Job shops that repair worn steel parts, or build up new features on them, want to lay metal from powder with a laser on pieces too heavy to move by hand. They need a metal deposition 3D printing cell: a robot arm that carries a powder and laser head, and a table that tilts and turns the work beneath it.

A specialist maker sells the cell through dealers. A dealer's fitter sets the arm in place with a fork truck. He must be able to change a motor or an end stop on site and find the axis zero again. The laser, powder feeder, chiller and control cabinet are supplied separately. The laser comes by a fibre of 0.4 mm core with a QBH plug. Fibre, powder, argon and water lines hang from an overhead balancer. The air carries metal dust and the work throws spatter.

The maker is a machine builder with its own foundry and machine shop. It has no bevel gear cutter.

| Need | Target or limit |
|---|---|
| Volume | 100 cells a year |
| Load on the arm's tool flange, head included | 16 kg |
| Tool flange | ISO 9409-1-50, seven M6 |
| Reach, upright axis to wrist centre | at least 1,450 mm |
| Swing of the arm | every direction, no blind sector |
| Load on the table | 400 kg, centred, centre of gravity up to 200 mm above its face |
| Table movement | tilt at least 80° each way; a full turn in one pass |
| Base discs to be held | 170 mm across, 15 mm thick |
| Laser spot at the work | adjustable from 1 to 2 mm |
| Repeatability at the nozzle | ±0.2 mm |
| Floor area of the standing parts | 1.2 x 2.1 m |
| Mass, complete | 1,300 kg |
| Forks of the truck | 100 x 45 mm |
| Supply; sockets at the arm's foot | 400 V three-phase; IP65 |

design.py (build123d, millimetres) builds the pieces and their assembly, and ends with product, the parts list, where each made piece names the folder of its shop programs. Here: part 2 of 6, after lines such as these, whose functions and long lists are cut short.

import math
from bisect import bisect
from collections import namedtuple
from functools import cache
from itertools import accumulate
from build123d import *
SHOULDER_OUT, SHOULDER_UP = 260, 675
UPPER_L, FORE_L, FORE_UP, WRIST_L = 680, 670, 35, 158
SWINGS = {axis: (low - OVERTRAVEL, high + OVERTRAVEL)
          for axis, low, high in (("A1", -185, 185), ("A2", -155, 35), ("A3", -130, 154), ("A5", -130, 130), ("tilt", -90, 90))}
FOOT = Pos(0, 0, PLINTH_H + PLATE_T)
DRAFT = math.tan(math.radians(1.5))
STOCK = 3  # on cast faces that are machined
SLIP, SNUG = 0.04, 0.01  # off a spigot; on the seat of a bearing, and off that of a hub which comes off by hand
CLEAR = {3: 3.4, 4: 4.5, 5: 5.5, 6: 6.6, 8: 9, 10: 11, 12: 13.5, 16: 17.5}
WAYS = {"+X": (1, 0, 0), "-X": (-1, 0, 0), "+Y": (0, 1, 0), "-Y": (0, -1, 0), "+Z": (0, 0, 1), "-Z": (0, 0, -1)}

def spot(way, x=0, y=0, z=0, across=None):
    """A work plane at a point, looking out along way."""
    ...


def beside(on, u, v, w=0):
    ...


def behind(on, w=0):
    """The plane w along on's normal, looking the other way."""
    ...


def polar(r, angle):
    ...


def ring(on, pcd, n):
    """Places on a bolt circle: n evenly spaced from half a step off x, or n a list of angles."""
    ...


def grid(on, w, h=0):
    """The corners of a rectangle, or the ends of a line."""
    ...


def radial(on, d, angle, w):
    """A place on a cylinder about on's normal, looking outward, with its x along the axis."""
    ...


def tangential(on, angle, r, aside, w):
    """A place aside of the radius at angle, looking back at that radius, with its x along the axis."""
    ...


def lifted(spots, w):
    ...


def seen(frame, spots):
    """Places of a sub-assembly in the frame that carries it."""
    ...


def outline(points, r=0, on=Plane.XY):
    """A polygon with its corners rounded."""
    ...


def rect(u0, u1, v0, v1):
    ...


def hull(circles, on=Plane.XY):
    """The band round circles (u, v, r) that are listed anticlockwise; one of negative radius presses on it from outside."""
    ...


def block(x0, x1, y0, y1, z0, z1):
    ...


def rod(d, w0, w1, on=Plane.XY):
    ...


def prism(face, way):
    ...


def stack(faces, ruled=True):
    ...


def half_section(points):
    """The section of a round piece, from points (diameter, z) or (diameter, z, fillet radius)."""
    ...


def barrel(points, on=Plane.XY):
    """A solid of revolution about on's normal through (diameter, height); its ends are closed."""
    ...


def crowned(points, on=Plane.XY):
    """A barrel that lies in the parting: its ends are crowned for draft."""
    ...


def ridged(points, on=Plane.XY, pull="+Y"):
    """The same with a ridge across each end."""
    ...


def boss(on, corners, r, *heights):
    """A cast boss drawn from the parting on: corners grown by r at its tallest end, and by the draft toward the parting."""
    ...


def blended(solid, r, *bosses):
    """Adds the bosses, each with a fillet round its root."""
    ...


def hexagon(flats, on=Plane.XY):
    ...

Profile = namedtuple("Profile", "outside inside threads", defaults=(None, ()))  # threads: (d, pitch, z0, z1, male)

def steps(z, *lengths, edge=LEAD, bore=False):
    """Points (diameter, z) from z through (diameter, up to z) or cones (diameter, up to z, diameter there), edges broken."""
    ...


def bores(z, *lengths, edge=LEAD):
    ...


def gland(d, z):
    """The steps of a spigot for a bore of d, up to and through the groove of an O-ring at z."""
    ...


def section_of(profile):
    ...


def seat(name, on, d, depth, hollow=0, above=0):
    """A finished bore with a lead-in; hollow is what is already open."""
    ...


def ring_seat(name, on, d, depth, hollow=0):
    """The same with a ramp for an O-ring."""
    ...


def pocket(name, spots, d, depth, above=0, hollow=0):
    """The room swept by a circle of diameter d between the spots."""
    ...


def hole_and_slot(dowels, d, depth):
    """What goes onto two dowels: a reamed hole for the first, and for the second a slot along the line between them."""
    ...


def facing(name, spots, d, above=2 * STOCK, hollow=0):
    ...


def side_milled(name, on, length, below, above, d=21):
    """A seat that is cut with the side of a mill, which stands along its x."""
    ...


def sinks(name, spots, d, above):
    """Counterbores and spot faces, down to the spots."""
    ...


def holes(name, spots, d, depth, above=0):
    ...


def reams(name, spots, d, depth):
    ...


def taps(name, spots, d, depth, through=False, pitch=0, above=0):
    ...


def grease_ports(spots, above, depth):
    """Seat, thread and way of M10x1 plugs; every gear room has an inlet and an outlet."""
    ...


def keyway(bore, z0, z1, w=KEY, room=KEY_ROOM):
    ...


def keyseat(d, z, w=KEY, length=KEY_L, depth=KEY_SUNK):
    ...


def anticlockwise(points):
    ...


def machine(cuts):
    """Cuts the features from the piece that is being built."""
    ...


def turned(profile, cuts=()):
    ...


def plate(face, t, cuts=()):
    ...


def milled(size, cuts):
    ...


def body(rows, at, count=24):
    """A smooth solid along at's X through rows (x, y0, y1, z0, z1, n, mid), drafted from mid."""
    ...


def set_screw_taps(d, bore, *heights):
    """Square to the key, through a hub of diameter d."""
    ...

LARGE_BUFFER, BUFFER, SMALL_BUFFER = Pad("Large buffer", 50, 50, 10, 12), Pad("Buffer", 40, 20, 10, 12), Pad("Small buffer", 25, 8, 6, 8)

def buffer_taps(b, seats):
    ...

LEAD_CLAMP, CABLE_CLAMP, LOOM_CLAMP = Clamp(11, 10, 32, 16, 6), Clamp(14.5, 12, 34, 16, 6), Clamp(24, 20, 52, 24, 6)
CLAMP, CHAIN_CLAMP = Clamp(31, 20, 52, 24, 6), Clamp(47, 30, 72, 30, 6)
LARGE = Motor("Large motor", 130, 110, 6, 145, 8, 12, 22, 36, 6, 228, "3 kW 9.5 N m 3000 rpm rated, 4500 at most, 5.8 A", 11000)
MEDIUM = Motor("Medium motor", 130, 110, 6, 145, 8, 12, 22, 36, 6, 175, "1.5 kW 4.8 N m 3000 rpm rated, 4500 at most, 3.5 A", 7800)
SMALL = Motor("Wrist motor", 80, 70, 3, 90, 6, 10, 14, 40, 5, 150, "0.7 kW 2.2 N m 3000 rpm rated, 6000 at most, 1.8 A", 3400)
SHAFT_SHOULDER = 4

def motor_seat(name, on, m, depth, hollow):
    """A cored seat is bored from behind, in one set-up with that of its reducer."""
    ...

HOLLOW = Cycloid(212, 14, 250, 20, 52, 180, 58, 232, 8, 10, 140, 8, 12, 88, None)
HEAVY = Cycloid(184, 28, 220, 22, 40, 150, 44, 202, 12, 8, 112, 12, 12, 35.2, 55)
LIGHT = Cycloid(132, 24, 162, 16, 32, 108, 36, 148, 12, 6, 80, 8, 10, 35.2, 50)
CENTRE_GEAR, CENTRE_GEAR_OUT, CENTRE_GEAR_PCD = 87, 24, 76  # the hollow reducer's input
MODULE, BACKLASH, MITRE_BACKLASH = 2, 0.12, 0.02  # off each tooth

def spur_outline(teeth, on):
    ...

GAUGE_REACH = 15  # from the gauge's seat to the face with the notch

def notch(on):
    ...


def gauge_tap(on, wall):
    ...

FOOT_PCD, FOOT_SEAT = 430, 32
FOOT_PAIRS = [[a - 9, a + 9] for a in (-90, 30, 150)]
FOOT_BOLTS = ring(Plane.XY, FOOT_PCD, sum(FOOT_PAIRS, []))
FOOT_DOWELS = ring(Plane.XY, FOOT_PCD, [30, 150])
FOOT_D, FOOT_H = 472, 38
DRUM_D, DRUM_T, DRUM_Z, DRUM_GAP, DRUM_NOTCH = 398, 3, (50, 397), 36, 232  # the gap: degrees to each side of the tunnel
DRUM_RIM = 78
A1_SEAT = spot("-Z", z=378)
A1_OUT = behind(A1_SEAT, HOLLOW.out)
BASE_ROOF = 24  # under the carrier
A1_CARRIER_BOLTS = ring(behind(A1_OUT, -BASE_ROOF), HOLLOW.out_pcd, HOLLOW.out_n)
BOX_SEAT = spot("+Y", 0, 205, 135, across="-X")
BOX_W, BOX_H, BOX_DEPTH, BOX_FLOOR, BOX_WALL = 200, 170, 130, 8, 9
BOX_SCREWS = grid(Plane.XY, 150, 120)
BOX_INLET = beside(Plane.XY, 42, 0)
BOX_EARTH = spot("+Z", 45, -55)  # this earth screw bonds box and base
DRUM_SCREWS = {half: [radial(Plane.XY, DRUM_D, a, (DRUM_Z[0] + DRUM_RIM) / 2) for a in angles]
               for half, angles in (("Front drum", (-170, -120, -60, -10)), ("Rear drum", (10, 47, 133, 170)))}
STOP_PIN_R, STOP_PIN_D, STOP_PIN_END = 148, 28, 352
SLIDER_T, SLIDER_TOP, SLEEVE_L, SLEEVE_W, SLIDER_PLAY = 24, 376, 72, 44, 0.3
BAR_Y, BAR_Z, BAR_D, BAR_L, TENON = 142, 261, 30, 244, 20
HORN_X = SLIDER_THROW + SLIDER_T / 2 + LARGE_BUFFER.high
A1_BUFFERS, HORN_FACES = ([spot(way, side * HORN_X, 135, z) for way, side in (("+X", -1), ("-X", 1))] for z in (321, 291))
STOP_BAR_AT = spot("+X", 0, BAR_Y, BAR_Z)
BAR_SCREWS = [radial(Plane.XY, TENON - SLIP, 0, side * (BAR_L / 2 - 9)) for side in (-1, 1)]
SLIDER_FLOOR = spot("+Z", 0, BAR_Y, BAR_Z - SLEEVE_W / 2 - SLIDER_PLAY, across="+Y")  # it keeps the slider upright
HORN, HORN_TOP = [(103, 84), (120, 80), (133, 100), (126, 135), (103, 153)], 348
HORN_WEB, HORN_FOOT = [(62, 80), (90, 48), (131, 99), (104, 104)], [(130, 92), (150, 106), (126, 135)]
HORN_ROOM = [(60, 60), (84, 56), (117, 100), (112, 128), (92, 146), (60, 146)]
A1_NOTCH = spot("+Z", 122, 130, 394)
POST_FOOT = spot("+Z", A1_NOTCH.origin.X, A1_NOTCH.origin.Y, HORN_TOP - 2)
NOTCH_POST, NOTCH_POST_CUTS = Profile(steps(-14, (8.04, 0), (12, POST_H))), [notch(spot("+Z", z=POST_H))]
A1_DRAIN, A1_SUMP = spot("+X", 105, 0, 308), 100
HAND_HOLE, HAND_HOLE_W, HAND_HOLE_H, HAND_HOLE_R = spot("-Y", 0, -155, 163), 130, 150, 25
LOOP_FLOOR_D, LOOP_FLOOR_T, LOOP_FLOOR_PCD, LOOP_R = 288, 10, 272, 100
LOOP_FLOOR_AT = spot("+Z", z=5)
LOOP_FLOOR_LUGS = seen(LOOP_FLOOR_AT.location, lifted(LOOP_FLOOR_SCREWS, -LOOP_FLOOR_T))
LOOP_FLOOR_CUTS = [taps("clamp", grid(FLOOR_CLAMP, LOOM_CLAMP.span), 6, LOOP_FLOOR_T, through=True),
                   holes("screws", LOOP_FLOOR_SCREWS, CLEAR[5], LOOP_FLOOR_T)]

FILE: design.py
BASE_CUTS = [
    facing("foot", [spot("-Z")], FOOT_D + 8, above=STOCK, hollow=280),
    facing("top", [A1_OUT.offset(3)], 222, above=STOCK, hollow=56),
    seat("carrier pilot", A1_OUT.offset(3), HOLLOW.carrier, 3, hollow=56),
    seat("lip seal", A1_OUT, 80, 9, hollow=56),
    pocket("cable way", [A1_OUT.offset(-9)], 66, BASE_ROOF - 6, hollow=56),
    pocket("sump", [A1_OUT], A1_SUMP, 1, hollow=76),
    *[facing("foot bolt seats", lifted(ring(Plane.XY, FOOT_PCD, pair) + ring(Plane.XY, FOOT_D, pair[::-1]), FOOT_SEAT), 28, 8) for pair in FOOT_PAIRS],
    sinks("carrier bolt seats", A1_CARRIER_BOLTS, 26, 3),
    facing("loop floor seats", [behind(LOOP_FLOOR_AT, LOOP_FLOOR_T)], LOOP_FLOOR_D + 2, STOCK + 1, hollow=256), taps("loop floor", LOOP_FLOOR_LUGS, 5, 12),
    pocket("hand hole", grid(HAND_HOLE, HAND_HOLE_W - 2 * HAND_HOLE_R, HAND_HOLE_H - 2 * HAND_HOLE_R), 2 * HAND_HOLE_R, 70),
    *[side_milled("buffer seat", on, 110, 27, 34) for on in HORN_FACES], buffer_taps(LARGE_BUFFER, A1_BUFFERS),
    side_milled("slider floor", SLIDER_FLOOR, 130, SLEEVE_W / 2 + 2, SLEEVE_W / 2 + 8),
    *[pocket("bar seat", grid(on, 24), TENON, TENON - SLIP, above=20) for on in seen(STOP_BAR_AT.location, BAR_SCREWS)],
    taps("stop bar", seen(STOP_BAR_AT.location, lifted(BAR_SCREWS, SLIP - TENON)), 6, 18),
    sinks("post seat", [POST_FOOT], 18, 3), reams("notch post", [POST_FOOT], 8, 16),
    *grease_ports([A1_DRAIN], 5, A1_DRAIN.origin.X - A1_SUMP / 2 + 6), holes("sump drain", [beside(A1_OUT, A1_SUMP / 2 - 3, 0)], 4, 12),
    facing("box pad", grid(BOX_SEAT, BOX_W, BOX_H - 10), 24, above=10),
    pocket("cable inlet", seen(BOX_SEAT.location, [BOX_INLET]), 56, 24),
    holes("foot bolts", lifted(FOOT_BOLTS, FOOT_SEAT), CLEAR[16], FOOT_SEAT),
    *hole_and_slot(FOOT_DOWELS, 12.03, 16),
    holes("carrier bolts", ring(A1_OUT, HOLLOW.out_pcd, HOLLOW.out_n), CLEAR[12], BASE_ROOF),
    taps("drum screws", lifted(sum(DRUM_SCREWS.values(), []), -DRUM_T), 6, 18),
    taps("box screws", seen(BOX_SEAT.location, [*BOX_SCREWS, BOX_EARTH]), 6, 18, through=True),
]


@cache
def base_casting():
    """Foot flange, drum rim, pedestal and cable tunnel."""
    top, roof = A1_OUT.origin.Z + 3 + STOCK, A1_OUT.origin.Z - BASE_ROOF
    shell = barrel([(FOOT_D, -STOCK), (FOOT_D - 1.2, 18), (FOOT_D - 8, 22, 3), (FOOT_D - 9, FOOT_H, 4),
                    (392.2, FOOT_H), (390.6, DRUM_RIM, 2), (364, DRUM_RIM, 3), (360, 26, 6), (323, 26, 6), (216, roof), (214, top)])
    tunnel = boss(spot("+Z", z=-STOCK), rect(-92, 92, 60, 196), 12, 226)
    room = barrel([(290, -60), (294, -STOCK), (292, 34), (190, roof - 2, 10), (60, roof - 2), (57, top + 40)])
    way = boss(spot("+Z", z=16), rect(-78, 78, 40, 178), 10, 194)
    both = lambda corners: [[(side * x, y) for x, y in corners[::side]] for side in (-1, 1)]
    horns = [boss(spot("+Z", z=-STOCK), corners, 3, high + STOCK)
             for plan, high in ((HORN, HORN_TOP), (HORN_WEB, A1_OUT.origin.Z), (HORN_FOOT, DRUM_RIM - 4)) for corners in both(plan)]
    floor = boss(spot("+Z", z=200), rect(-56, 56, 100, BAR_Y + SLEEVE_W / 2 - 2), 4, SLIDER_FLOOR.origin.Z + STOCK - 200)
    skin = shell + tunnel.fillet(8, tunnel.edges().group_by(Axis.Z)[-1]) + horns + floor
    room -= [boss(spot("+Z", z=z - STOCK), [(x, y), (1.1 * x, 1.1 * y)], 9, 23) for x, y, z in (s.origin for s in LOOP_FLOOR_LUGS)]
    room += [boss(spot("+Z", z=24), corners, 4, 180) for corners in both(HORN_ROOM)] + [boss(spot("+Z", z=200), rect(-40, 40, 60, 146), 6, 26)]
    return skin, [room + way.fillet(5, way.edges().filter_by(Plane.XY))]


def cast(casting, cuts):
    """A casting less its cores, machined."""
    skin, cores = casting
    with BuildPart() as piece:
        add(skin)
        for core in cores:
            add(core, mode=Mode.SUBTRACT)
        machine(cuts)
    return piece.part


def make_base():
    return cast(base_casting(), BASE_CUTS)


def make_loop_floor():
    return plate(hull([(0, 0, LOOP_FLOOR_D / 2)]), LOOP_FLOOR_T, LOOP_FLOOR_CUTS)


# The slider is a sleeve on two bushes, with an upright that the pin meets; its origin lies on the bar's axis
SLIDER_BUSH_D, SLIDER_BUSH_L, SLIDER_R = 34, 25, 10.5
SLIDER = (-SLEEVE_L / 2, SLEEVE_L / 2, -30, SLEEVE_W / 2, -SLEEVE_W / 2, SLIDER_TOP - BAR_Z)
SLEEVE_ENDS = [spot(way, x) for way, x in zip(("-X", "+X"), SLIDER)]
SLIDER_SHOULDER = rect(SLIDER_T / 2 + SLIDER_R, SLEEVE_L / 2, SLEEVE_W / 2 + SLIDER_R, SLIDER[5])
SLIDER_CUTS = [
    *[cut for on in SLEEVE_ENDS for cut in (pocket("bar way", [on], BAR_D + 1, SLEEVE_L / 2 + 0.5),
                                            seat("bearing bush", on, SLIDER_BUSH_D, SLIDER_BUSH_L, hollow=BAR_D))],
    *[facing("shoulder", [spot(way, side * x, sum(SLIDER[2:4]) / 2, z) for x, z in SLIDER_SHOULDER], 2 * SLIDER_R, (SLIDER[3] - SLIDER[2]) / 2)
      for way in ("+Y", "-Y") for side in (-1, 1)],
    *[facing(f"room for the {name}", [spot("-Y", x, y, z) for x, z in rect(-half, half, *heights)], 2 * SLIDER_R, y - SLIDER[2])
      for name, half, y, heights in (("base", SLEEVE_L / 2, -SLEEVE_W / 2, (SLIDER[4], 24)), ("reducer", SLIDER_T / 2, -14, (90, SLIDER[5])))],
]
STOP_BAR = Profile(steps(-BAR_L / 2, (BAR_D, BAR_L / 2)))
STOP_BAR_CUTS = [*[facing("tenon", grid(radial(Plane.XY, TENON - SLIP, a, side * (HORN_X + 10)), 0, 24), 21, (BAR_D - TENON + SLIP) / 2)
                   for a in range(0, 360, 90) for side in (-1, 1)], holes("screws", BAR_SCREWS, CLEAR[6], TENON)]
# The pin's shank bears in a bore of the column; its screw only keeps it there
STOP_PIN_AT, SHANK_D, SHANK_L = spot("-Z", 0, -STOP_PIN_R, A1_SEAT.origin.Z), 32, 56
STOP_PIN_L = A1_SEAT.origin.Z - STOP_PIN_END
STOP_PIN = Profile(steps(-SHANK_L, (SHANK_D - SLIP, -2), (SHANK_D - SLIP, 1, STOP_PIN_D), (STOP_PIN_D, STOP_PIN_L)))
STOP_PIN_SCREW = spot("+Z", z=STOP_PIN_L - 6)
STOP_PIN_CUTS = [sinks("screw head", [STOP_PIN_SCREW], 11, 6), holes("screw", [STOP_PIN_SCREW], CLEAR[6], SHANK_L + STOP_PIN_L - 6)]


def make_stop_slider():
    return milled(SLIDER, SLIDER_CUTS)


def make_stop_bar():
    return turned(STOP_BAR, STOP_BAR_CUTS)


def make_stop_pin():
    return turned(STOP_PIN, STOP_PIN_CUTS)


def make_notch_post():
    return turned(NOTCH_POST, NOTCH_POST_CUTS)


def rolled(bore, t, z0, z1, start, angle, cuts):
    """A strip that runs anticlockwise from the angle start."""
    with BuildPart() as strip:
        revolve(half_section(rect(bore, bore + 2 * t, z0, z1)).rotate(Axis.Z, start), Axis.Z, angle)
        machine(cuts)
    return strip.part


# The drum is two half shells that come off over the foot bolts. A cover on each side ties them together, and closes an opening
# to the A1 drain plug or to its seal
SERVICE_T, SERVICE_ANGLE, SERVICE_Z, SERVICE_OPENING, DRUM_SEAM = 5, 30, (255, 385), 40, 0.4  # the seam in degrees
SERVICE_COVERS = [Rot(0, 0, a) for a in (0, 180)]
SERVICE_SCREWS = [radial(Plane.XY, DRUM_D, a, z) for a in (-11, 11) for z in (SERVICE_Z[0] + 14, SERVICE_Z[1] - 14)]
SERVICE_CUTS = [holes("screws", lifted(SERVICE_SCREWS, SERVICE_T), CLEAR[5], SERVICE_T + 1)]
COVER_THREADS = [s for at in SERVICE_COVERS for s in seen(at, SERVICE_SCREWS)]
OPENING_HALF = math.degrees(SERVICE_OPENING / DRUM_D)
OPENING_Z = [A1_DRAIN.origin.Z + side * SERVICE_OPENING / 2 for side in (-1, 1)]
DRUM_CUTS = {half: [holes("screws", DRUM_SCREWS[half], CLEAR[6], DRUM_T + 1),
                    taps("cover screws", [s for s in COVER_THREADS if side * s.origin.Y > 0], 5, DRUM_T + 1, through=True)]
             for half, side in zip(DRUM_SCREWS, (-1, 1))}


def make_service_cover():
    return rolled(DRUM_D, SERVICE_T, *SERVICE_Z, -SERVICE_ANGLE / 2, SERVICE_ANGLE, SERVICE_CUTS)


def sector(middle, half, z):
    return outline([(0, 0), polar(DRUM_D, middle - half), polar(DRUM_D, middle + half)], 0, Plane.XY.offset(z))


def half_drum(name, start):
    with BuildPart() as drum:
        add(rolled(DRUM_D - 2 * DRUM_T, DRUM_T, *DRUM_Z, start + DRUM_SEAM / 2, 180 - DRUM_SEAM, DRUM_CUTS[name]))
        extrude([sector(a, OPENING_HALF, OPENING_Z[0]) for a in (0, 180)], amount=SERVICE_OPENING, mode=Mode.SUBTRACT)
    return drum.part


def make_front_drum():
    return half_drum("Front drum", 180)


def make_rear_drum():
    with BuildPart() as drum:
        add(half_drum("Rear drum", 0))
        extrude(sector(90, DRUM_GAP, 0), amount=DRUM_NOTCH, mode=Mode.SUBTRACT)
    return drum.part


# The connector box stands behind the base; it holds the resolver board, and its lid the two sockets. Lid and sockets lie on gaskets,
# the harness enters by a sealing grip, and the box's back and all screws through its walls are bedded in sealant, for IP65
BOX = FOOT * BOX_SEAT.location
LID_T, LID_GASKET_T, LID_GASKET_W, SOCKET_GASKET_T = 3, 2, 11, 1
BOX_RIM = spot("+Z", z=BOX_DEPTH)
LID_SCREWS = grid(BOX_RIM, 140, BOX_H - BOX_WALL) + grid(BOX_RIM, 0, BOX_H - BOX_WALL) + grid(BOX_RIM, BOX_W - BOX_WALL, 70)
BOARD_W, BOARD_H, BOARD_T, STANDOFF = 76, 96, 1.6, 8
BOARD_AT = spot("+Z", -40, 0, BOX_FLOOR + STANDOFF)
BOARD_HOLES = grid(Plane.XY, BOARD_W - 10, BOARD_H - 10)
BOARD_POSTS = lifted(seen(BOARD_AT.location, BOARD_HOLES), -STANDOFF)
MOTOR_SOCKET, DATA_SOCKET = spot("+Z", 42, 0, LID_T), spot("+Z", -45, -35, LID_T)
MOTOR_SOCKET_SCREWS, DATA_SOCKET_SCREWS = grid(Plane.XY, 32, 103), grid(Plane.XY, 24, 24)
SOCKET_SCREWS = seen(MOTOR_SOCKET.location, MOTOR_SOCKET_SCREWS) + seen(DATA_SOCKET.location, DATA_SOCKET_SCREWS)
BOX_CUTS = [
    facing("back", grid(spot("-Z"), BOX_W - 20, BOX_H - 20), 30, above=4),
    facing("rim", grid(spot("+Z", z=BOX_DEPTH), BOX_W - 20, BOX_H - 20), 30, above=4),
    seat("cable grip", behind(BOX_INLET), 44, BOX_FLOOR + 1),
    holes("screws", [behind(s) for s in (*BOX_SCREWS, BOX_EARTH)], CLEAR[6], BOX_FLOOR),
    taps("board posts", [behind(s, -BOX_FLOOR) for s in BOARD_POSTS], 3, BOX_FLOOR, through=True),
    taps("lid screws", LID_SCREWS, 4, 13),
]


@cache
def connector_box_casting():
    rim = spot("-Z", z=BOX_DEPTH + STOCK)
    corners = rect(16 - BOX_W / 2, BOX_W / 2 - 16, 16 - BOX_H / 2, BOX_H / 2 - 16)
    deep, inner = BOX_DEPTH + 2 * STOCK, BOX_DEPTH + STOCK - BOX_FLOOR
    room = boss(rim, corners, 16 - BOX_WALL - DRAFT * inner, -40, inner)
    return boss(rim, corners, 16 - DRAFT * deep, deep), [room.fillet(3, room.edges().group_by(Axis.Z)[0])]


def make_connector_box():
    return cast(connector_box_casting(), BOX_CUTS)


LID_EARTH = spot("-Z", -40, 55)
LID_CUTS = [taps("socket screws", SOCKET_SCREWS, 3, LID_T, through=True)]


def make_box_lid():
    with BuildPart() as lid:
        with BuildSketch():
            RectangleRounded(BOX_W, BOX_H, 16)
            with Locations(tuple(MOTOR_SOCKET.origin)[:2]):
                RectangleRounded(36, 86, 3, mode=Mode.SUBTRACT)  # cut-out of a size 16 B housing
            with Locations(tuple(DATA_SOCKET.origin)[:2]):
                Circle(11, mode=Mode.SUBTRACT)
        extrude(amount=LID_T)
        machine([holes("screws", lifted(LID_SCREWS, LID_T - BOX_DEPTH), CLEAR[4], LID_T), *LID_CUTS,
                 holes("earth stud", [LID_EARTH], CLEAR[6], LID_T)])
    return lid.part


def make_lid_gasket():
    with BuildPart() as gasket:
        with BuildSketch():
            RectangleRounded(BOX_W, BOX_H, 16)
            RectangleRounded(BOX_W - 2 * LID_GASKET_W, BOX_H - 2 * LID_GASKET_W, 16 - LID_GASKET_W, mode=Mode.SUBTRACT)
        extrude(amount=LID_GASKET_T)
        machine([holes("screws", lifted(LID_SCREWS, LID_GASKET_T - BOX_DEPTH), CLEAR[4], LID_GASKET_T)])
    return gasket.part


MOTOR_SOCKET_FLANGE, DATA_SOCKET_FLANGE = rect(-22, 22, -57, 57), rect(-16, 16, -16, 16)


def socket_gasket(flange, screws, w, h, d):
    """It comes with its socket."""
    return plate(flange, SOCKET_GASKET_T, [pocket("opening", grid(spot("-Z"), w, h), d, SOCKET_GASKET_T),
                                           holes("screws", lifted(screws, SOCKET_GASKET_T), CLEAR[3], SOCKET_GASKET_T)])


def make_motor_socket_gasket():
    return socket_gasket(outline(MOTOR_SOCKET_FLANGE, 5), MOTOR_SOCKET_SCREWS, 30, 80, 6)


def make_data_socket_gasket():
    return socket_gasket(outline(DATA_SOCKET_FLANGE, 4), DATA_SOCKET_SCREWS, 0, 0, 22)


def make_motor_socket():
    with BuildPart() as socket:
        extrude(outline(MOTOR_SOCKET_FLANGE, 5), amount=4)
        extrude(outline(rect(-21, 21, -46, 46), 5), amount=28)
        add(block(-17, 17, -42, 42, -14, 0))
        add(block(-17, 17, -42, 42, 18, 28), mode=Mode.SUBTRACT)
        machine([holes("screws", lifted(MOTOR_SOCKET_SCREWS, 4), CLEAR[3], 4)])
    return socket.part


def make_data_socket():
    with BuildPart() as socket:
        extrude(outline(DATA_SOCKET_FLANGE, 4), amount=4)
        add([rod(23, 0, 22), rod(20, -10, 0)])
        machine([holes("screws", lifted(DATA_SOCKET_SCREWS, 4), CLEAR[3], 4), holes("mouth", [spot("+Z", z=22)], 19, 10)])
    return socket.part


def make_cable_grip():
    return turned(Profile(steps(-4, (52, 0), (44, BOX_FLOOR), (47, BOX_FLOOR + 4, 43), edge=0), bores(-4, (23, BOX_FLOOR + 4), edge=2)))


RESOLVER_PLUGS = {"J1": ("A1", "A2", "A3"), "J2": ("A4", "A5", "A6")}
DATA_CORES = {"+24V": "red", "GND": "black", "BUS_A": "white", "BUS_B": "green"}


def resolver_nets(axis):
    return ["EXC_P", "EXC_N", *(f"{axis}_{wave}_{side}" for wave in ("SIN", "COS") for side in "PN"), "SCREEN"]


def make_resolver_board():
    return plate(outline(rect(-BOARD_W / 2, BOARD_W / 2, -BOARD_H / 2, BOARD_H / 2)), BOARD_T,
                 [holes("screws", lifted(BOARD_HOLES, BOARD_T), 3.2, BOARD_T)])


def make_standoff():
    with BuildPart() as post:
        extrude(hexagon(5.5), amount=STANDOFF)
        add(rod(3, -6, 0))
        machine([holes("thread", [spot("+Z", z=STANDOFF)], 3, 6)])
    return post.part


# The A1 spur stage and the tube that leads the harness through it
PINION_TEETH, WHEEL_TEETH, GEAR_FACE = 24, 80, 18
A1_MOTOR = spot("-Z", 0, MODULE * (PINION_TEETH + WHEEL_TEETH) / 2, 446, across="+Y")
WHEEL_AT = behind(A1_SEAT, 2 - CENTRE_GEAR_OUT)
PINION_END = A1_MOTOR.origin.Z - WHEEL_AT.origin.Z
PINION = Profile(steps(SHAFT_SHOULDER, (34, PINION_END - GEAR_FACE - 2), (MODULE * (PINION_TEETH + 2), PINION_END)),
                 bores(SHAFT_SHOULDER, (LARGE.shaft, PINION_END)))
PINION_SCREW = 16
PINION_CUTS = [keyway(LARGE.shaft, SHAFT_SHOULDER, PINION_END, LARGE.key, 2.8), set_screw_taps(34, LARGE.shaft, PINION_SCREW)]
WHEEL = Profile(steps(0, (MODULE * (WHEEL_TEETH + 2), GEAR_FACE)), bores(0, (CENTRE_GEAR, 2), (64, GEAR_FACE - 6), (90, GEAR_FACE)))
WHEEL_SCREWS = ring(spot("+Z", z=GEAR_FACE - 6), CENTRE_GEAR_PCD, 6)
WHEEL_CUTS = [holes("screws", WHEEL_SCREWS, CLEAR[5], GEAR_FACE - 8)]
TUBE_TOP, TUBE_SEAT, TUBE_RELIEF = 438, 426, 0.5  # the spigot ends short of its bore's floor, so that the flange bears
CABLE_TUBE = Profile(steps(300, (56, 305, 60), (60, TUBE_SEAT - 5), (84, TUBE_SEAT), (58 - SLIP, TUBE_TOP - TUBE_RELIEF)),  # the seal's cone: DIN 3760
                     bores(300, (52, TUBE_TOP - TUBE_RELIEF), edge=1))
TUBE_SCREWS = grid(spot("+Z", z=TUBE_SEAT + 11), 73)
CABLE_TUBE_CUTS = [taps("screws", lifted(TUBE_SCREWS, -11), 4, 5, through=True)]


def spur_gear(profile, teeth, cuts):
    with BuildPart() as gear:
        revolve(section_of(profile), Axis.Z)
        extrude(spur_outline(teeth, Plane.XY), amount=profile.outside[-1][1], dir=(0, 0, 1), mode=Mode.INTERSECT)
        machine(cuts)
    return gear.part


def make_a1_pinion():
    return spur_gear(PINION, PINION_TEETH, PINION_CUTS)


def make_a1_wheel():
    return spur_gear(WHEEL, WHEEL_TEETH, WHEEL_CUTS)


def make_cable_tube():
    return turned(CABLE_TUBE, CABLE_TUBE_CUTS)


# ================================================================ column and A2
SIDE = spot("+X")  # the parting of column and forearm: u is y, v is z
BARREL_R, BARREL_END = 124, 114
A2_SEAT = spot("-X", -33, -SHOULDER_OUT, SHOULDER_UP, across="-Y")
# The upper arm's lug meets a buffer on an abutment at each end of A2. The abutments' corners: (out along the lug, behind the seat)
A2_LUG_HALF, A2_LUG_X, A2_BUFFER_R, A2_BUFFER_X = 26, -44, 143, -66
A2_BUFFERS = [tangential(A2_SEAT, -angle, A2_BUFFER_R, side * (A2_LUG_HALF + DRAFT * (A2_LUG_X - A2_BUFFER_X + BUFFER.d / 2) + BUFFER.high),
                         A2_SEAT.origin.X - A2_BUFFER_X) for angle, side in zip(SWINGS["A2"], (1, -1))]
ABUTMENT, ABUTMENT_ROOT = [(-17, 1), (18, 1), (18, 24), (-34, 62), (-34, 32)], [(-40, 1), (18, 1), (18, 24), (-40, 66)]
RIB_Y, RIB_END, RIB_TOP = -85, 200, 556  # the cross rib that carries the fork pockets
FORK_BOLT_HEIGHTS = (460, 492)
FORK_BOLTS = [spot(way, side * RIB_END, RIB_Y, z) for way, side in (("+X", 1), ("-X", -1)) for z in FORK_BOLT_HEIGHTS]
AXIS_CLAMP = spot("+Y", 0, -30, 490)
PIN_BOSS_D = 56
A1_GAUGE, A1_PLUG = A1_NOTCH.offset(GAUGE_REACH), spot("+Z", -66, 8, 439)
A2_NOTCH = spot("-Z", -62, 0, -120.8, across="-X")  # in the upper arm's frame
A2_GAUGE = seen(Pos(0, -SHOULDER_OUT, SHOULDER_UP), [A2_NOTCH.offset(GAUGE_REACH)])[0]
A2_WAY = A2_SEAT.origin.X + HEAVY.back + 2.5  # the grease ways open behind the reducer
A2_PLUG, A2_DRAIN = spot("+Z", A2_WAY, -222, 790), spot("-Y", A2_WAY, -346, 590.5)


def heavy_seat(name, on, r):
    """Seat of a large reducer, with its motor on the other side of the wall."""
    motor = behind(on, -r.motor)
    return [facing(f"{name} face", [on], r.flange + 32, hollow=r.body - 14), ring_seat(f"{name} reducer", on, r.body, r.back + 5.5, hollow=100),
            facing(f"{name} motor face", [motor], r.pcd + 19, hollow=100), *motor_seat(name, motor, LARGE, r.motor - r.back - 5.5, 100),
            holes(f"{name} case bolts", ring(on, r.pcd, r.n), CLEAR[r.screw], r.motor)]


def heavy_core(r):
    """The cored way through that seat, from the motor's face to the reducer's."""
    return [(102, -r.motor - STOCK), (102, -r.back - 1), (r.body - 8, -r.back + 0.5, 3)]


def abutment(seat, axis, corners, r, *heights):
    """A boss on the side of a casting, behind a buffer's seat."""
    out = seat.y_dir * math.copysign(1, seat.y_dir.dot(seat.origin - axis.origin))
    points = [tuple(seat.origin + out * u - seat.z_dir * w)[1:] for u, w in corners]
    return boss(SIDE, anticlockwise(points), r, *heights)


COLUMN_CUTS = [
    facing("stop pin boss", grid(STOP_PIN_AT, 50), 48, above=7), seat("stop pin", STOP_PIN_AT, SHANK_D, SHANK_L),
    taps("stop pin", [STOP_PIN_AT.offset(-SHANK_L)], 6, 16),
    facing("A1 face", [A1_SEAT], 270, above=7, hollow=200),
    ring_seat("A1 reducer", A1_SEAT, HOLLOW.body, HOLLOW.back + 1, hollow=160),
    pocket("wheel room", [A1_SEAT.offset(-HOLLOW.back - 1)], 172, 33, hollow=44),
    seat("cable tube", spot("-Z", z=TUBE_SEAT), 58, TUBE_TOP - TUBE_SEAT, hollow=44),
    pocket("cable way", [spot("-Z", z=TUBE_TOP)], 52, 8, hollow=44),
    facing("A1 motor pad", grid(behind(A1_MOTOR), 120, 130), 28, above=7),
    *motor_seat("A1", behind(A1_MOTOR), LARGE, LARGE.pilot + 0.5, 0),
    pocket("pinion room", [behind(A1_MOTOR, 4)], 58, PINION_END),
    sinks("gauge, plug and screw seats", [A1_GAUGE, A1_PLUG, *TUBE_SCREWS], 22, 14),
    *heavy_seat("A2", A2_SEAT, HEAVY),
    *[side_milled("buffer seat", on, 44, 22, 24) for on in A2_BUFFERS],
    pocket("front opening", [spot("-Y", 20, -272, 455)], 44, 62),
    *[facing("fork pad", [beside(FORK_BOLTS[k], 0, -14 * side), beside(FORK_BOLTS[k], 0, 90 * side)], 50, above=4) for k, side in ((0, 1), (2, -1))],
    facing("clamp pad", grid(AXIS_CLAMP, 70, 20), 24, above=5),
    side_milled("gauge seat", A2_GAUGE, 26, 9, 16, 10.5),
    taps("A1 case bolts", ring(A1_SEAT, HOLLOW.pcd, HOLLOW.n), 10, 22),
    holes("cable tube screws", TUBE_SCREWS, CLEAR[4], 11),
    buffer_taps(BUFFER, A2_BUFFERS),
    taps("fork bolts", FORK_BOLTS, 12, 26),
    taps("clamp", grid(AXIS_CLAMP, CLAMP.span), 6, 12),
    gauge_tap(A1_GAUGE, 14), gauge_tap(A2_GAUGE, 10),
    taps("A1 oil plug", [A1_PLUG], 10, 14, through=True, pitch=1),
    *grease_ports([A2_PLUG], 9, 36), *grease_ports([A2_DRAIN], 14, 58),
]


def neck_section(x, inset=0):
    """The column's side outline at x: the barrel, and flanks that run down to the skirt's edge."""
    r = BARREL_R - DRAFT * abs(x) - inset
    low = 412 + 0.5 * inset
    front, rear = -math.sqrt(226 ** 2 - x ** 2) + DRAFT * abs(x) + 6 + 1.3 * inset, -52 - 0.04 * abs(x) - 1.2 * inset
    return hull([(-SHOULDER_OUT, SHOULDER_UP, r), (front, low, 4), (rear, low, 4)], SIDE.offset(x))


def flank(inset=0):
    """All that lies beyond the column's flared side."""
    x = BARREL_END - inset
    flare = Edge.make_spline([(x, -450, 700), (x + 14, -450, 580), (x + 44, -450, 482), (x + 84, -450, 404)], [(0, 0, -1), (0.55, 0, -0.83)])
    corners = [(x + 84, -450, 404), (300, -450, 404), (300, -450, 820), (x, -450, 820), (x, -450, 700)]
    return prism(Face(Wire([flare, *(Edge.make_line(a, b) for a, b in zip(corners, corners[1:]))])), (0, 450, 0))


@cache
def column_casting():
    low, left = A1_SEAT.origin.Z - 2, A2_SEAT.origin.X - STOCK
    deck = ridged([(264, low), (266, 387), (280, 392), (466, 405), (472, 408), (472, 414), (466, 417), (410, 420), (240, 425), (200, 438)], pull="+X")
    neck = stack([neck_section(x) for x in (0, 40, 80, 120, 160, 196)], ruled=False) - flank()
    ears = [abutment(on, A2_SEAT, ABUTMENT, 4, A2_BUFFER_X - 22, 12) for on in A2_BUFFERS]
    ears += [abutment(on, A2_SEAT, ABUTMENT_ROOT, 2, left, 10) for on in A2_BUFFERS]
    x, y, z = A2_GAUGE.origin
    ears += [boss(SIDE, rect(y - 9, y + 9, z + 1, z + 5), 3, x - 12),
             boss(SIDE, rect(-175, -125, low + 3, 400), 3, -PIN_BOSS_D / 2, PIN_BOSS_D / 2) & rod(2 * STOP_PIN_R + SHANK_D + 12, 370, 410)]
    rib = boss(SIDE, rect(RIB_Y - 5, RIB_Y + 5, 422, RIB_TOP - 8), 7, -RIB_END - STOCK, RIB_END + STOCK)
    motor_pad = boss(SIDE, rect(40, 168, 420, 444), 5, -70, 70)
    clamp_pad = boss(SIDE, rect(-80, -33, 436, 504), 6, -38, 38)
    skin = blended(deck, 3, motor_pad) + neck + stack([neck_section(left), neck_section(0)]) + ears + rib + clamp_pad
    room = stack([neck_section(x, 15) for x in (0, 40, 80, 120, 150)], ruled=False) - flank(13)
    room = room + stack([neck_section(-22, 15), neck_section(0, 15)]) - rod(236, -HEAVY.motor - 10, 10, A2_SEAT) - rod(198, 400, 438)
    room += boss(SIDE, rect(-110, -52, 446, 492), 4, -20, 24)
    room -= barrel([(20, -SHANK_L - 24), (PIN_BOSS_D, -SHANK_L - 4), (PIN_BOSS_D, 0)], STOP_PIN_AT)
    shoulder = barrel([(222.4, -215), (227, -60.5), *heavy_core(HEAVY), (173, 50)], A2_SEAT)
    gears = crowned([(204, low - 50), (204, 388), (164, 389), (164, 421), (46, 423), (46, 480)]) + crowned([(52, -40), (52, 46)], A1_MOTOR)
    return skin, [room + shoulder, gears]


def make_column():
    return cast(column_casting(), COLUMN_CUTS)


# A fork-lift pocket on each side, welded from a foot, a strut, a length of tube and a tapped boss; x runs outward from the rib
FORKS = [Pos(RIB_END, RIB_Y, 0), Pos(-RIB_END, RIB_Y, 0) * Rot(0, 0, 180)]
FORK_FOOT_T, FORK_FOOT = 12, rect(-40, 40, 444, 562)
STRUT_W, STRUT_T, STRUT_RISE, STRUT_SPAN = 70, 20, 38, 83
STRUT_L = STRUT_SPAN / math.cos(math.radians(STRUT_RISE))
STRUT = Pos(FORK_FOOT_T, 0, 535) * Rot(0, -STRUT_RISE, 0)
STRUT_CLAMP = spot("-Z", 50, 0, -STRUT_T / 2)
STRUT_CUTS = [taps("clamp", grid(STRUT_CLAMP, CLAMP.span), 6, 12)]
POCKET_W, POCKET_H, POCKET_L, POCKET_WALL, POCKET_R = 130, 70, 150, 5, 12
POCKETS = [Pos(side * (RIB_END + FORK_FOOT_T + STRUT_SPAN + POCKET_W / 2), RIB_Y - 32, 598) for side in (1, -1)]
# A screw through the boss under each pocket presses the fork against the roof; it is drawn screwed home, without a fork
POCKET_CLAMP, FORK_BOSS_T = spot("-Z", z=-POCKET_H / 2), 15
FORK_CLAMPS = [s for at in POCKETS for s in seen(at, [POCKET_CLAMP])]
FORK_BOSS_CUTS = [taps("clamp screw", [spot("+Z", z=FORK_BOSS_T)], 12, FORK_BOSS_T, through=True)]
FORK_FOOT_CUTS = [holes("bolts", [spot("+Z", 0, z, FORK_FOOT_T) for z in FORK_BOLT_HEIGHTS], CLEAR[12], FORK_FOOT_T)]


def make_fork_foot():
    return plate(outline(FORK_FOOT, 8), FORK_FOOT_T, FORK_FOOT_CUTS)


def make_fork_strut():
    skew = STRUT_T / 2 * math.tan(math.radians(STRUT_RISE))
    with BuildPart() as strut:
        with BuildSketch(Plane.XZ):
            Polygon((-skew, -STRUT_T / 2), (STRUT_L - skew, -STRUT_T / 2), (STRUT_L + skew, STRUT_T / 2), (skew, STRUT_T / 2), align=None)
        extrude(amount=STRUT_W / 2, both=True)
        machine(STRUT_CUTS)
    return strut.part


def make_fork_pocket():
    with BuildPart() as tube:
        with BuildSketch(Plane.XZ):
            RectangleRounded(POCKET_W, POCKET_H, POCKET_R)
            RectangleRounded(POCKET_W - 2 * POCKET_WALL, POCKET_H - 2 * POCKET_WALL, POCKET_R - POCKET_WALL, mode=Mode.SUBTRACT)
        extrude(amount=POCKET_L / 2, both=True)
        machine([holes("clamp screw", [POCKET_CLAMP], CLEAR[12], POCKET_WALL)])
    return tube.part


def make_fork_boss():
    return plate(outline(rect(-20, 20, -20, 20), 3), FORK_BOSS_T, FORK_BOSS_CUTS)


# ================================================================ upper arm
ARM_INNER, ARM_PARTING, ARM_WALL, ARM_FULL = 96, 125, 11, (3.4, 5)
ARM_PLANE = Plane((0, 0, 0), x_dir=(0, 0, 1), z_dir=(-1, 0, 0))

# along the arm, half its width, its outer side
ARM_ROWS = [(-127, 16, 165), (-122, 39, 172), (-110, 65, 182), (-90, 91, 194), (-60, 113, 208), (-30, 124, 220), (0, 128, 230),
            (60, 124, 245), (150, 111, 258), (260, 100, 265), (380, 95, 264), (500, 95, 255), (600, 98, 241), (680, 101, 226),
            (715, 95, 219), (745, 77, 212), (765, 55, 206), (776, 32, 202), (780, 14, 199)]
ARM_ROOM = [(-112, 20, 160), (-100, 54, 174), (-82, 80, 185), (-56, 101, 197), (-28, 113, 209),
            *[(s, w - ARM_WALL, out - ARM_WALL) for s, w, out in ARM_ROWS[6:14]], (712, 84, 208), (738, 68, 201), (756, 46, 195), (766, 18, 188)]
A3_SEAT = spot("-X", -62, across="+Z")  # in the forearm's frame
SHOULDER, ELBOW = spot("+X", A2_SEAT.origin.X), spot("+X", A3_SEAT.origin.X, 0, UPPER_L)
ELBOW_WALL, ELBOW_COVER = 22, spot("-X", -230, 0, UPPER_L)
ELBOW_BOLTS = ring(behind(ELBOW, -LIGHT.out - ELBOW_WALL), LIGHT.out_pcd, LIGHT.out_n)
COVER_PCD, COVER_T = 130, 5
ARM_CLAMPS = [Plane((-266, y, z), (0, *polar(1, -lean)), WAYS["-X"]) for y, z, lean in ((0, 230, 0), (40, 445, 70))]  # the upper one leads behind the arm
UPPER_ARM_EARTH = spot("-X", -266, 34, 350)
A3_LUG_HALF, A3_LUG_R = 12, 136
A3_NOTCH = spot("+X", A3_SEAT.origin.X - 2, 0, -124)  # on that lug, from the elbow
RIM_HOLES = [radial(SHOULDER, 241, 90 + 10 * k, -8) for k in range(2, 35)]
UPPER_ARM_CUTS = [
    facing("shoulder rim", [SHOULDER.offset(-2)], 246, above=STOCK, hollow=210),
    pocket("A2 flange room", [SHOULDER.offset(-2)], HEAVY.flange + 4, HEAVY.flange_t + 1, hollow=176),
    pocket("A2 case room", [SHOULDER.offset(-HEAVY.flange_t - 3)], HEAVY.body + 4, HEAVY.out - HEAVY.flange_t - 6, hollow=64),
    seat("A2 carrier pilot", SHOULDER.offset(3 - HEAVY.out), HEAVY.carrier, 3, hollow=64),
    facing("elbow rim", [ELBOW.offset(-2)], 190, above=STOCK, hollow=154),
    pocket("A3 case room", [ELBOW.offset(-2)], LIGHT.flange + 4, LIGHT.out - 5, hollow=44),
    seat("A3 carrier pilot", ELBOW.offset(3 - LIGHT.out), LIGHT.carrier, 3, hollow=44),
    facing("cover face", [ELBOW_COVER], 152, above=14, hollow=104),
    seat("cover pilot", ELBOW_COVER, 114, 6, hollow=104),
    facing("A3 bolt seats", [behind(ELBOW, -LIGHT.out - ELBOW_WALL)], 102, above=STOCK, hollow=44),
    *[facing("clamp pad", grid(c, 56), 38, above=STOCK) for c in ARM_CLAMPS],
    facing("earth pad", [UPPER_ARM_EARTH], 26, above=STOCK), taps("earth stud", [UPPER_ARM_EARTH], 6, 20, through=True),
    taps("A2 carrier bolts", ring(SHOULDER.offset(-HEAVY.out), HEAVY.out_pcd, HEAVY.out_n), 12, 25),
    holes("A3 carrier bolts", ring(ELBOW.offset(-LIGHT.out), LIGHT.out_pcd, LIGHT.out_n), CLEAR[10], ELBOW_WALL),
    taps("cover screws", ring(ELBOW_COVER, COVER_PCD, 4), 5, 9),
    taps("lower clamp", grid(ARM_CLAMPS[0], CLAMP.span), 6, 20, through=True), taps("upper clamp", grid(ARM_CLAMPS[1], CLAMP.span), 6, 13),
    holes("rim holes", RIM_HOLES, 7, 9), notch(A2_NOTCH), notch(beside(A3_NOTCH, 0, UPPER_L)),
]


@cache
def upper_arm_casting():
    parting = spot("+X", -ARM_PARTING)
    to_face = lambda on: on.origin.X - 2 + STOCK + ARM_PARTING
    skin = body([(s, -w, w, ARM_INNER, out, ARM_FULL, ARM_PARTING) for s, w, out in ARM_ROWS], ARM_PLANE, 44)
    skin = blended(skin, 5, boss(parting, [(0, 0)], 120, to_face(SHOULDER)), boss(parting, [(0, UPPER_L)], 92, to_face(ELBOW)))
    skin = blended(skin, 4, boss(parting, rect(10 - A2_LUG_HALF, A2_LUG_HALF - 10, 100, 150), 10, ARM_PARTING + A2_LUG_X))
    skin += boss(parting, rect(6 - A3_LUG_HALF, A3_LUG_HALF - 6, UPPER_L - A3_LUG_R + 6, UPPER_L - 90), 6, ARM_PARTING + A3_NOTCH.origin.X)
    skin += boss(parting, [(0, UPPER_L)], 73, ELBOW_COVER.origin.X - STOCK + ARM_PARTING)
    skin += [boss(parting, [tuple(s.origin)[1:] for s in grid(c, 48)], 15, c.origin.X - STOCK + ARM_PARTING) for c in ARM_CLAMPS]
    skin += boss(parting, [tuple(UPPER_ARM_EARTH.origin)[1:]], 10, UPPER_ARM_EARTH.origin.X - STOCK + ARM_PARTING)
    room = body([(s, -w, w, ARM_INNER + ARM_WALL, out, ARM_FULL, ARM_PARTING) for s, w, out in ARM_ROOM], ARM_PLANE, 40)
    room += barrel([(190, -118), (228, -100), (228, -84), (216, -66), (216, -53)], spot("+X", SHOULDER.origin.X, across="+Z"))
    room -= [rod(146, -79, 0, SHOULDER), rod(128, -LIGHT.out - ELBOW_WALL - STOCK, 0, ELBOW), rod(146, -22, 10, ELBOW_COVER)]
    room += barrel([(70, -100), (70, -38), (218, -38, 6), (215, 50)], SHOULDER)
    room += barrel([(107, -220), (112, -72), (48, -72), (48, -30), (160, -30), (157, 50)], ELBOW)
    return skin, [room]


def make_upper_arm():
    return cast(upper_arm_casting(), UPPER_ARM_CUTS)


ELBOW_CAP = Profile(steps(-4, (114 - 2 * SLIP, 0), (144, COVER_T), edge=1))
ELBOW_CAP_CUTS = [holes("screws", ring(spot("+Z", z=COVER_T), COVER_PCD, 4), CLEAR[5], COVER_T)]


def make_elbow_cover():
    return turned(ELBOW_CAP, ELBOW_CAP_CUTS)


# ================================================================ forearm, A3 and the wrist's motors
FORE_PLANE = Plane((0, 0, 0), x_dir=(0, 1, 0), z_dir=(1, 0, 0))
FORE_WALL = 8
# y, bottom, top, left, right, fullness
FORE_ROWS = [(-380, -29, 99, -63, 63, 2), (-310, -29, 103, -60, 61, 2.2), (-210, -44, 132, -58, 62, 2.8), (-110, -82, 178, -57, 70, 4),
             (-45, -106, 188, -57, 76, 5), (25, -104, 188, -57, 76, 5), (76, -72, 186, -55, 72, 5)]
WRIST_BACK = 280  # wrist centre to the flange where the wrist comes off
NOSE = spot("-Y", 0, WRIST_BACK - FORE_L, FORE_UP)
NOSE_D, NOSE_PCD, NOSE_PILOT = 160, 146, 100
A3_MOTOR = spot("-X", 55, across="+Z")
# The belt case behind the elbow
BULKHEAD, CASE_BACK, MOTOR_PLATE_T, LANTERN_L = 80, 134, 10, 45
A4_CENTRES, A5_CENTRES, A5_LEAN = 100, 150, 36
A4_BELT_Y, A5_BELT_Y = 102, 117
WRIST_MOTORS = {"A4": (0, FORE_UP + A4_CENTRES), "A6": (0, FORE_UP),
                "A5": (polar(A5_CENTRES, A5_LEAN)[0], FORE_UP + polar(A5_CENTRES, A5_LEAN)[1])}
CASE = [(-59, -21), (0, -23), (30, -22), (172, 78), (172, 193.5), (0, 197), (-59, 195.5)]
CASE_ROOM = [(-48, -11), (26, -10), (161, 84), (161, 179), (0, 182), (-48, 181)]
FORE_TOP = 192
CASE_SCREWS = [spot("+Y", x, CASE_BACK, z) for x, z in ((-49, -10), (-49, 85), (-49, 180), (60, 181), (160, 180), (80, 32))]
TOP_SCREWS = grid(spot("+Z", 85, 102, FORE_TOP), 110, 32)
OUTRIGGER_AT = spot("-X", -62, -250, 8)
A3_GAUGE = A3_NOTCH.offset(GAUGE_REACH)
A3_BUFFER_R, A3_BUFFER_X = 118, -79  # on two ears beside the elbow
A3_BUFFERS = [tangential(A3_SEAT, 90 + angle, A3_BUFFER_R,
                         side * (A3_LUG_HALF + DRAFT * (A3_NOTCH.origin.X - A3_BUFFER_X + SMALL_BUFFER.d / 2) + SMALL_BUFFER.high),
                         A3_SEAT.origin.X - A3_BUFFER_X) for angle, side in zip(SWINGS["A3"], (-1, 1))]
GREASE_ROOM, SEAL_PLATE_D = 7, 114  # behind the A3 reducer
A3_DRAIN = spot("+Y", A3_SEAT.origin.X + LIGHT.back + GREASE_ROOM / 2, 73, -42)
# Through a window at each end of the case a belt is laid onto its motor's pulley, and its tension is measured
BELT_WINDOWS = [spot("-X", CASE[0][0] + 1, 108, 132), spot("+X", CASE[3][0] - 1, 108, 132)]
INSPECTION_W, INSPECTION_L, INSPECTION_T, INSPECTION_SCREWS = 46, 82, 2, grid(Plane.XY, 0, 68)
BELT_WINDOW_SCREWS = [s for on in BELT_WINDOWS for s in seen(on.location, INSPECTION_SCREWS)]
RETAINERS = grid(spot("+Y", 0, BULKHEAD, FORE_UP), 56)  # two washers hold the A4 tube's bearing in
FOREARM_CUTS = [
    facing("A3 face", [A3_SEAT], 192, above=STOCK, hollow=120),
    ring_seat("A3 reducer", A3_SEAT, LIGHT.body, LIGHT.back + GREASE_ROOM, hollow=104),
    ring_seat("seal plate", A3_SEAT.offset(-LIGHT.back - GREASE_ROOM), SEAL_PLATE_D, 11, hollow=104),
    *[side_milled("buffer seat", on, 32, 14, 15, 10.5) for on in A3_BUFFERS],
    facing("gauge channel", [spot("-Z", x, y, -111) for x, y in rect(A3_GAUGE.origin.X + 6.5, 8, -8, 8)], 13, above=32),
    *[cut for on in BELT_WINDOWS for cut in (facing("cover seat", grid(on, INSPECTION_W - 10, INSPECTION_L - 10), 12.5, above=2),
                                             pocket("belt window", grid(on, 14, 30), 22, 12))],
    facing("outrigger pad", grid(OUTRIGGER_AT, 50, 20), 30, above=STOCK),
    facing("A3 motor face", grid(behind(A3_MOTOR), 110, 110), 25, above=STOCK, hollow=98),
    *motor_seat("A3", behind(A3_MOTOR), MEDIUM, 24, 98),
    facing("wrist face", [NOSE], NOSE_D + 6, above=8, hollow=88),
    seat("wrist pilot", NOSE, NOSE_PILOT, 6, hollow=88),
    facing("belt case rim", [spot("+Y", x, CASE_BACK, z) for x, z in CASE], 24, above=8),
    facing("bulkhead", [spot("+Y", 0, BULKHEAD, FORE_UP)], 70, above=4, hollow=36),
    seat("A4 tube bearing", spot("+Y", 0, BULKHEAD, FORE_UP), 47 - SNUG, 7, hollow=36),
    pocket("A4 tube way", [spot("+Y", 0, BULKHEAD - 7, FORE_UP)], 42, 12, hollow=36),
    facing("top pad", grid(spot("+Z", 56, 102, FORE_TOP), 220, 56), 24, above=8),
    taps("A3 case screws", ring(A3_SEAT, LIGHT.pcd, LIGHT.n), 6, 16),
    taps("outrigger", grid(OUTRIGGER_AT, 40), 8, 14),
    taps("wrist screws", ring(NOSE, NOSE_PCD, 8), 6, 18, through=True),
    reams("wrist dowel", ring(NOSE, NOSE_PCD, [90]), 6, 8),
    taps("motor plate", CASE_SCREWS, 6, 12), taps("bearing retainers", RETAINERS, 4, 10.5),
    taps("top pad", TOP_SCREWS, 6, 14, through=True),
    gauge_tap(A3_GAUGE, 13), buffer_taps(SMALL_BUFFER, A3_BUFFERS), *grease_ports([A3_DRAIN], 15, 27),
    taps("inspection covers", BELT_WINDOW_SCREWS, 4, 11, through=True),
]


@cache
def forearm_casting():
    rows = lambda wall: [(y, z0 + wall, z1 - wall, x0 + wall, x1 - wall, (n, n), 0) for y, z0, z1, x0, x1, n in FORE_ROWS]
    left, floor = A3_SEAT.origin.X - STOCK, A3_MOTOR.origin.X + STOCK
    lean = lambda x: DRAFT * abs(x)
    back = outline([(-90, 90), *[(x, FORE_ROWS[-1][0] - 0.5 - lean(x)) for x in (-90, 0, 90)], (90, 90)], 0, spot("+Z", z=-120))
    skin = body(rows(0), FORE_PLANE, 16) - prism(back, (0, 0, 320))
    ribs = [[(-300, 52), (-92, 140)], [(-300, 35), (-90, 60)], [(-300, 18), (-90, -30)]]
    slope = prism(outline([(52, -320), (82, -70), (120, -70), (120, -320)], 0, spot("+Z", z=-100)), (0, 0, 300))
    skin += [boss(SIDE, ends, 4, 82) - slope for ends in ribs]
    skin -= boss(spot("-X", 100), rect(-56, 56, -56, 56), 12.5, 100 - floor)  # the A3 motor's recess
    case = prism(outline(CASE, 10, spot("-Y", y=60)), (0, 90, 0))
    plan = [(x, 69 + lean(x)) for x in (-70, 0, 180)] + [(x, CASE_BACK + 5.6 - lean(x)) for x in (180, 0, -70)]
    skin += case & prism(outline(plan, 0, spot("+Z", z=-50)), (0, 0, 300))
    skin += [boss(SIDE, [(0, 0)], 92, left), boss(SIDE, rect(-272, -228, 2, 22), 10, left)]
    skin += boss(SIDE, rect(-22, 22, -132, -90), 8, A3_SEAT.origin.X + 1, 6)  # the lug under the elbow carries the gauge
    skin += [abutment(on, A3_SEAT, [(-12, 1), (12, 1), (8, 16), (-14, 16)], 3, A3_BUFFER_X - 14) for on in A3_BUFFERS]
    skin += boss(SIDE, [tuple(on.offset(-12).origin)[1:] for on in A3_BUFFERS], 4, A3_BUFFER_X - 10)
    skin += ridged([(120, -20), (NOSE_D, -16), (NOSE_D, STOCK)], NOSE, "+X")
    inner = rows(FORE_WALL)
    room = body([(-368, *inner[0][1:]), *inner[1:-1], (64, *inner[-1][1:])], FORE_PLANE, 16)
    room -= [barrel([(136, -41), (172, -35), (172, 10)], A3_SEAT), rod(176, -40, 22, A3_MOTOR),
             block(48, 90, -78, 78, -78, 78), block(-70, -38, -282, -218, -20, 24)]
    room += barrel([(108, -48), (108, -28), (126, -28), (123, 50)], A3_SEAT)
    room += barrel([(100, -70), (104, 30)], A3_MOTOR)
    room += crowned([(92, -30), (92, 60)], NOSE)
    case_room = prism(outline(CASE_ROOM, 6, spot("-Y", y=BULKHEAD + 2)), (0, 120, 0)) - [rod(20, -60, 70, s) for s in CASE_SCREWS]
    plan = [(-70, 60), (180, 60), *[(x, 190 - lean(x)) for x in (180, 0, -70)]]
    room += [rod(38, 50, 90, spot("+Y", z=FORE_UP)), case_room & prism(outline(plan, 0, spot("+Z", z=-50)), (0, 0, 300))]
    return skin, [room]


def make_forearm():
    return cast(forearm_casting(), FOREARM_CUTS)


def make_inspection_cover():
    return plate(outline(rect(-INSPECTION_W / 2, INSPECTION_W / 2, -INSPECTION_L / 2, INSPECTION_L / 2), 6), INSPECTION_T,
                 [holes("screws", lifted(INSPECTION_SCREWS, INSPECTION_T), CLEAR[4], INSPECTION_T)])


# The A3 motor reaches its reducer under the wrist shafts
A3_SHAFT_END = A3_MOTOR.origin.X - A3_SEAT.origin.X - LIGHT.motor + LARGE.reach
A3_SHAFT = Profile(steps(SHAFT_SHOULDER, (34, 46), (LARGE.shaft - SNUG, A3_SHAFT_END)),
                   bores(SHAFT_SHOULDER, (LARGE.shaft, LARGE.reach + 1), (20, LARGE.reach + 7, 0), (0, A3_SHAFT_END)))
A3_KEY = radial(Plane.XY, LARGE.shaft - 7, 0, A3_SHAFT_END - 14)
A3_SHAFT_CUTS = [keyseat(LARGE.shaft, A3_KEY.origin.Z, 6, 20, 3.5), pocket("motor key slot", grid(radial(Plane.XY, 34, 0, 15), 34), 6, 7, above=0.1),
                 set_screw_taps(34, LARGE.shaft, PINION_SCREW)]
# A plate behind the reducer keeps its grease out of the forearm; z runs from the reducer's back
SEAL_PLATE_AT = behind(A3_SEAT, -LIGHT.back)
SEAL_PLATE_RING = 12
SEAL_PLATE = Profile(steps(0.1, (120, GREASE_ROOM), *gland(SEAL_PLATE_D, SEAL_PLATE_RING), (SEAL_PLATE_D - SLIP, 16), edge=0.3),
                     bores(0.1, (110, GREASE_ROOM), (52, GREASE_ROOM + 7), (42, 16)))
SEAL_PLATE_CUTS = [holes("grease ways", [radial(Plane.XY, 120, a, GREASE_ROOM / 2) for a in range(0, 360, 45)], 3.5, 6)]


def make_a3_shaft():
    return turned(A3_SHAFT, A3_SHAFT_CUTS)


def make_a3_seal_plate():
    return turned(SEAL_PLATE, SEAL_PLATE_CUTS)


MOTOR_PLATE_AT = spot("-Y", y=CASE_BACK + MOTOR_PLATE_T)  # u is x, v is z
MOTOR_PLATE = [CASE[0], CASE[2], CASE[3], (CASE[3][0], FORE_TOP - 1), (CASE[0][0], FORE_TOP - 1)]
A3_CLAMP = spot("-Z", 74, 60)
# The A4 and A5 motors stand on slides: 3 inward to lay the belt on, 2 outward to tension it. A slide's x runs along its belt
SLIDE_T, SLIDE_TRAVEL = 8, (-3, 2)
SLIDES = {axis: Pos(*WRIST_MOTORS[axis], -SLIDE_T) * Rot(0, 0, lean) for axis, lean in (("A4", 90), ("A5", A5_LEAN))}
SLIDE_HALF = [(44, 42), (23, 42), (23, 55), (-38, 55), (-44, 42)]
SLIDE_SCREWS = [spot("-Z", x, y) for x, y in rect(-28, 12, -48, 48)]
MOTOR_SLIDE_CUTS = [seat("spigot", spot("-Z"), SMALL.spigot, SLIDE_T, hollow=SMALL.spigot - 2),
                    *[pocket("slot", [beside(s, -u, 0) for u in SLIDE_TRAVEL], CLEAR[6], SLIDE_T) for s in SLIDE_SCREWS],
                    taps("motor screws", ring(spot("-Z"), SMALL.pcd, 4), 6, SLIDE_T, through=True)]
A6_SPIGOT = spot("-Z", *WRIST_MOTORS["A6"])
MOTOR_PLATE_CUTS = [
    taps("lead clamp", grid(A3_CLAMP, LEAD_CLAMP.span), 6, MOTOR_PLATE_T, through=True),
    seat("A6 spigot", A6_SPIGOT, SMALL.spigot, MOTOR_PLATE_T, hollow=SMALL.spigot - 2),
    taps("motor screws", ring(A6_SPIGOT, SMALL.pcd, 4), 6, MOTOR_PLATE_T, through=True),
    taps("slide screws", [s for at in SLIDES.values() for s in seen(at, lifted(SLIDE_SCREWS, -SLIDE_T))], 6, MOTOR_PLATE_T, through=True),
    holes("screws", [spot("-Z", s.origin.X, s.origin.Z) for s in CASE_SCREWS], CLEAR[6], MOTOR_PLATE_T),
]


def make_motor_plate():
    ways = [pocket("pulley way", seen(at, [spot("-Z", u, 0, SLIDE_T) for u in SLIDE_TRAVEL]), 72, MOTOR_PLATE_T) for at in SLIDES.values()]
    return plate(outline(MOTOR_PLATE, 10), MOTOR_PLATE_T, MOTOR_PLATE_CUTS + ways)


@cache
def make_motor_slide():
    return plate(outline(SLIDE_HALF + [(x, -y) for x, y in SLIDE_HALF[::-1]], 6), SLIDE_T, MOTOR_SLIDE_CUTS)


def wrist_motor_place(axis):
    return MOTOR_PLATE_AT.location * SLIDES.get(axis, Pos(*WRIST_MOTORS["A6"], -LANTERN_L))
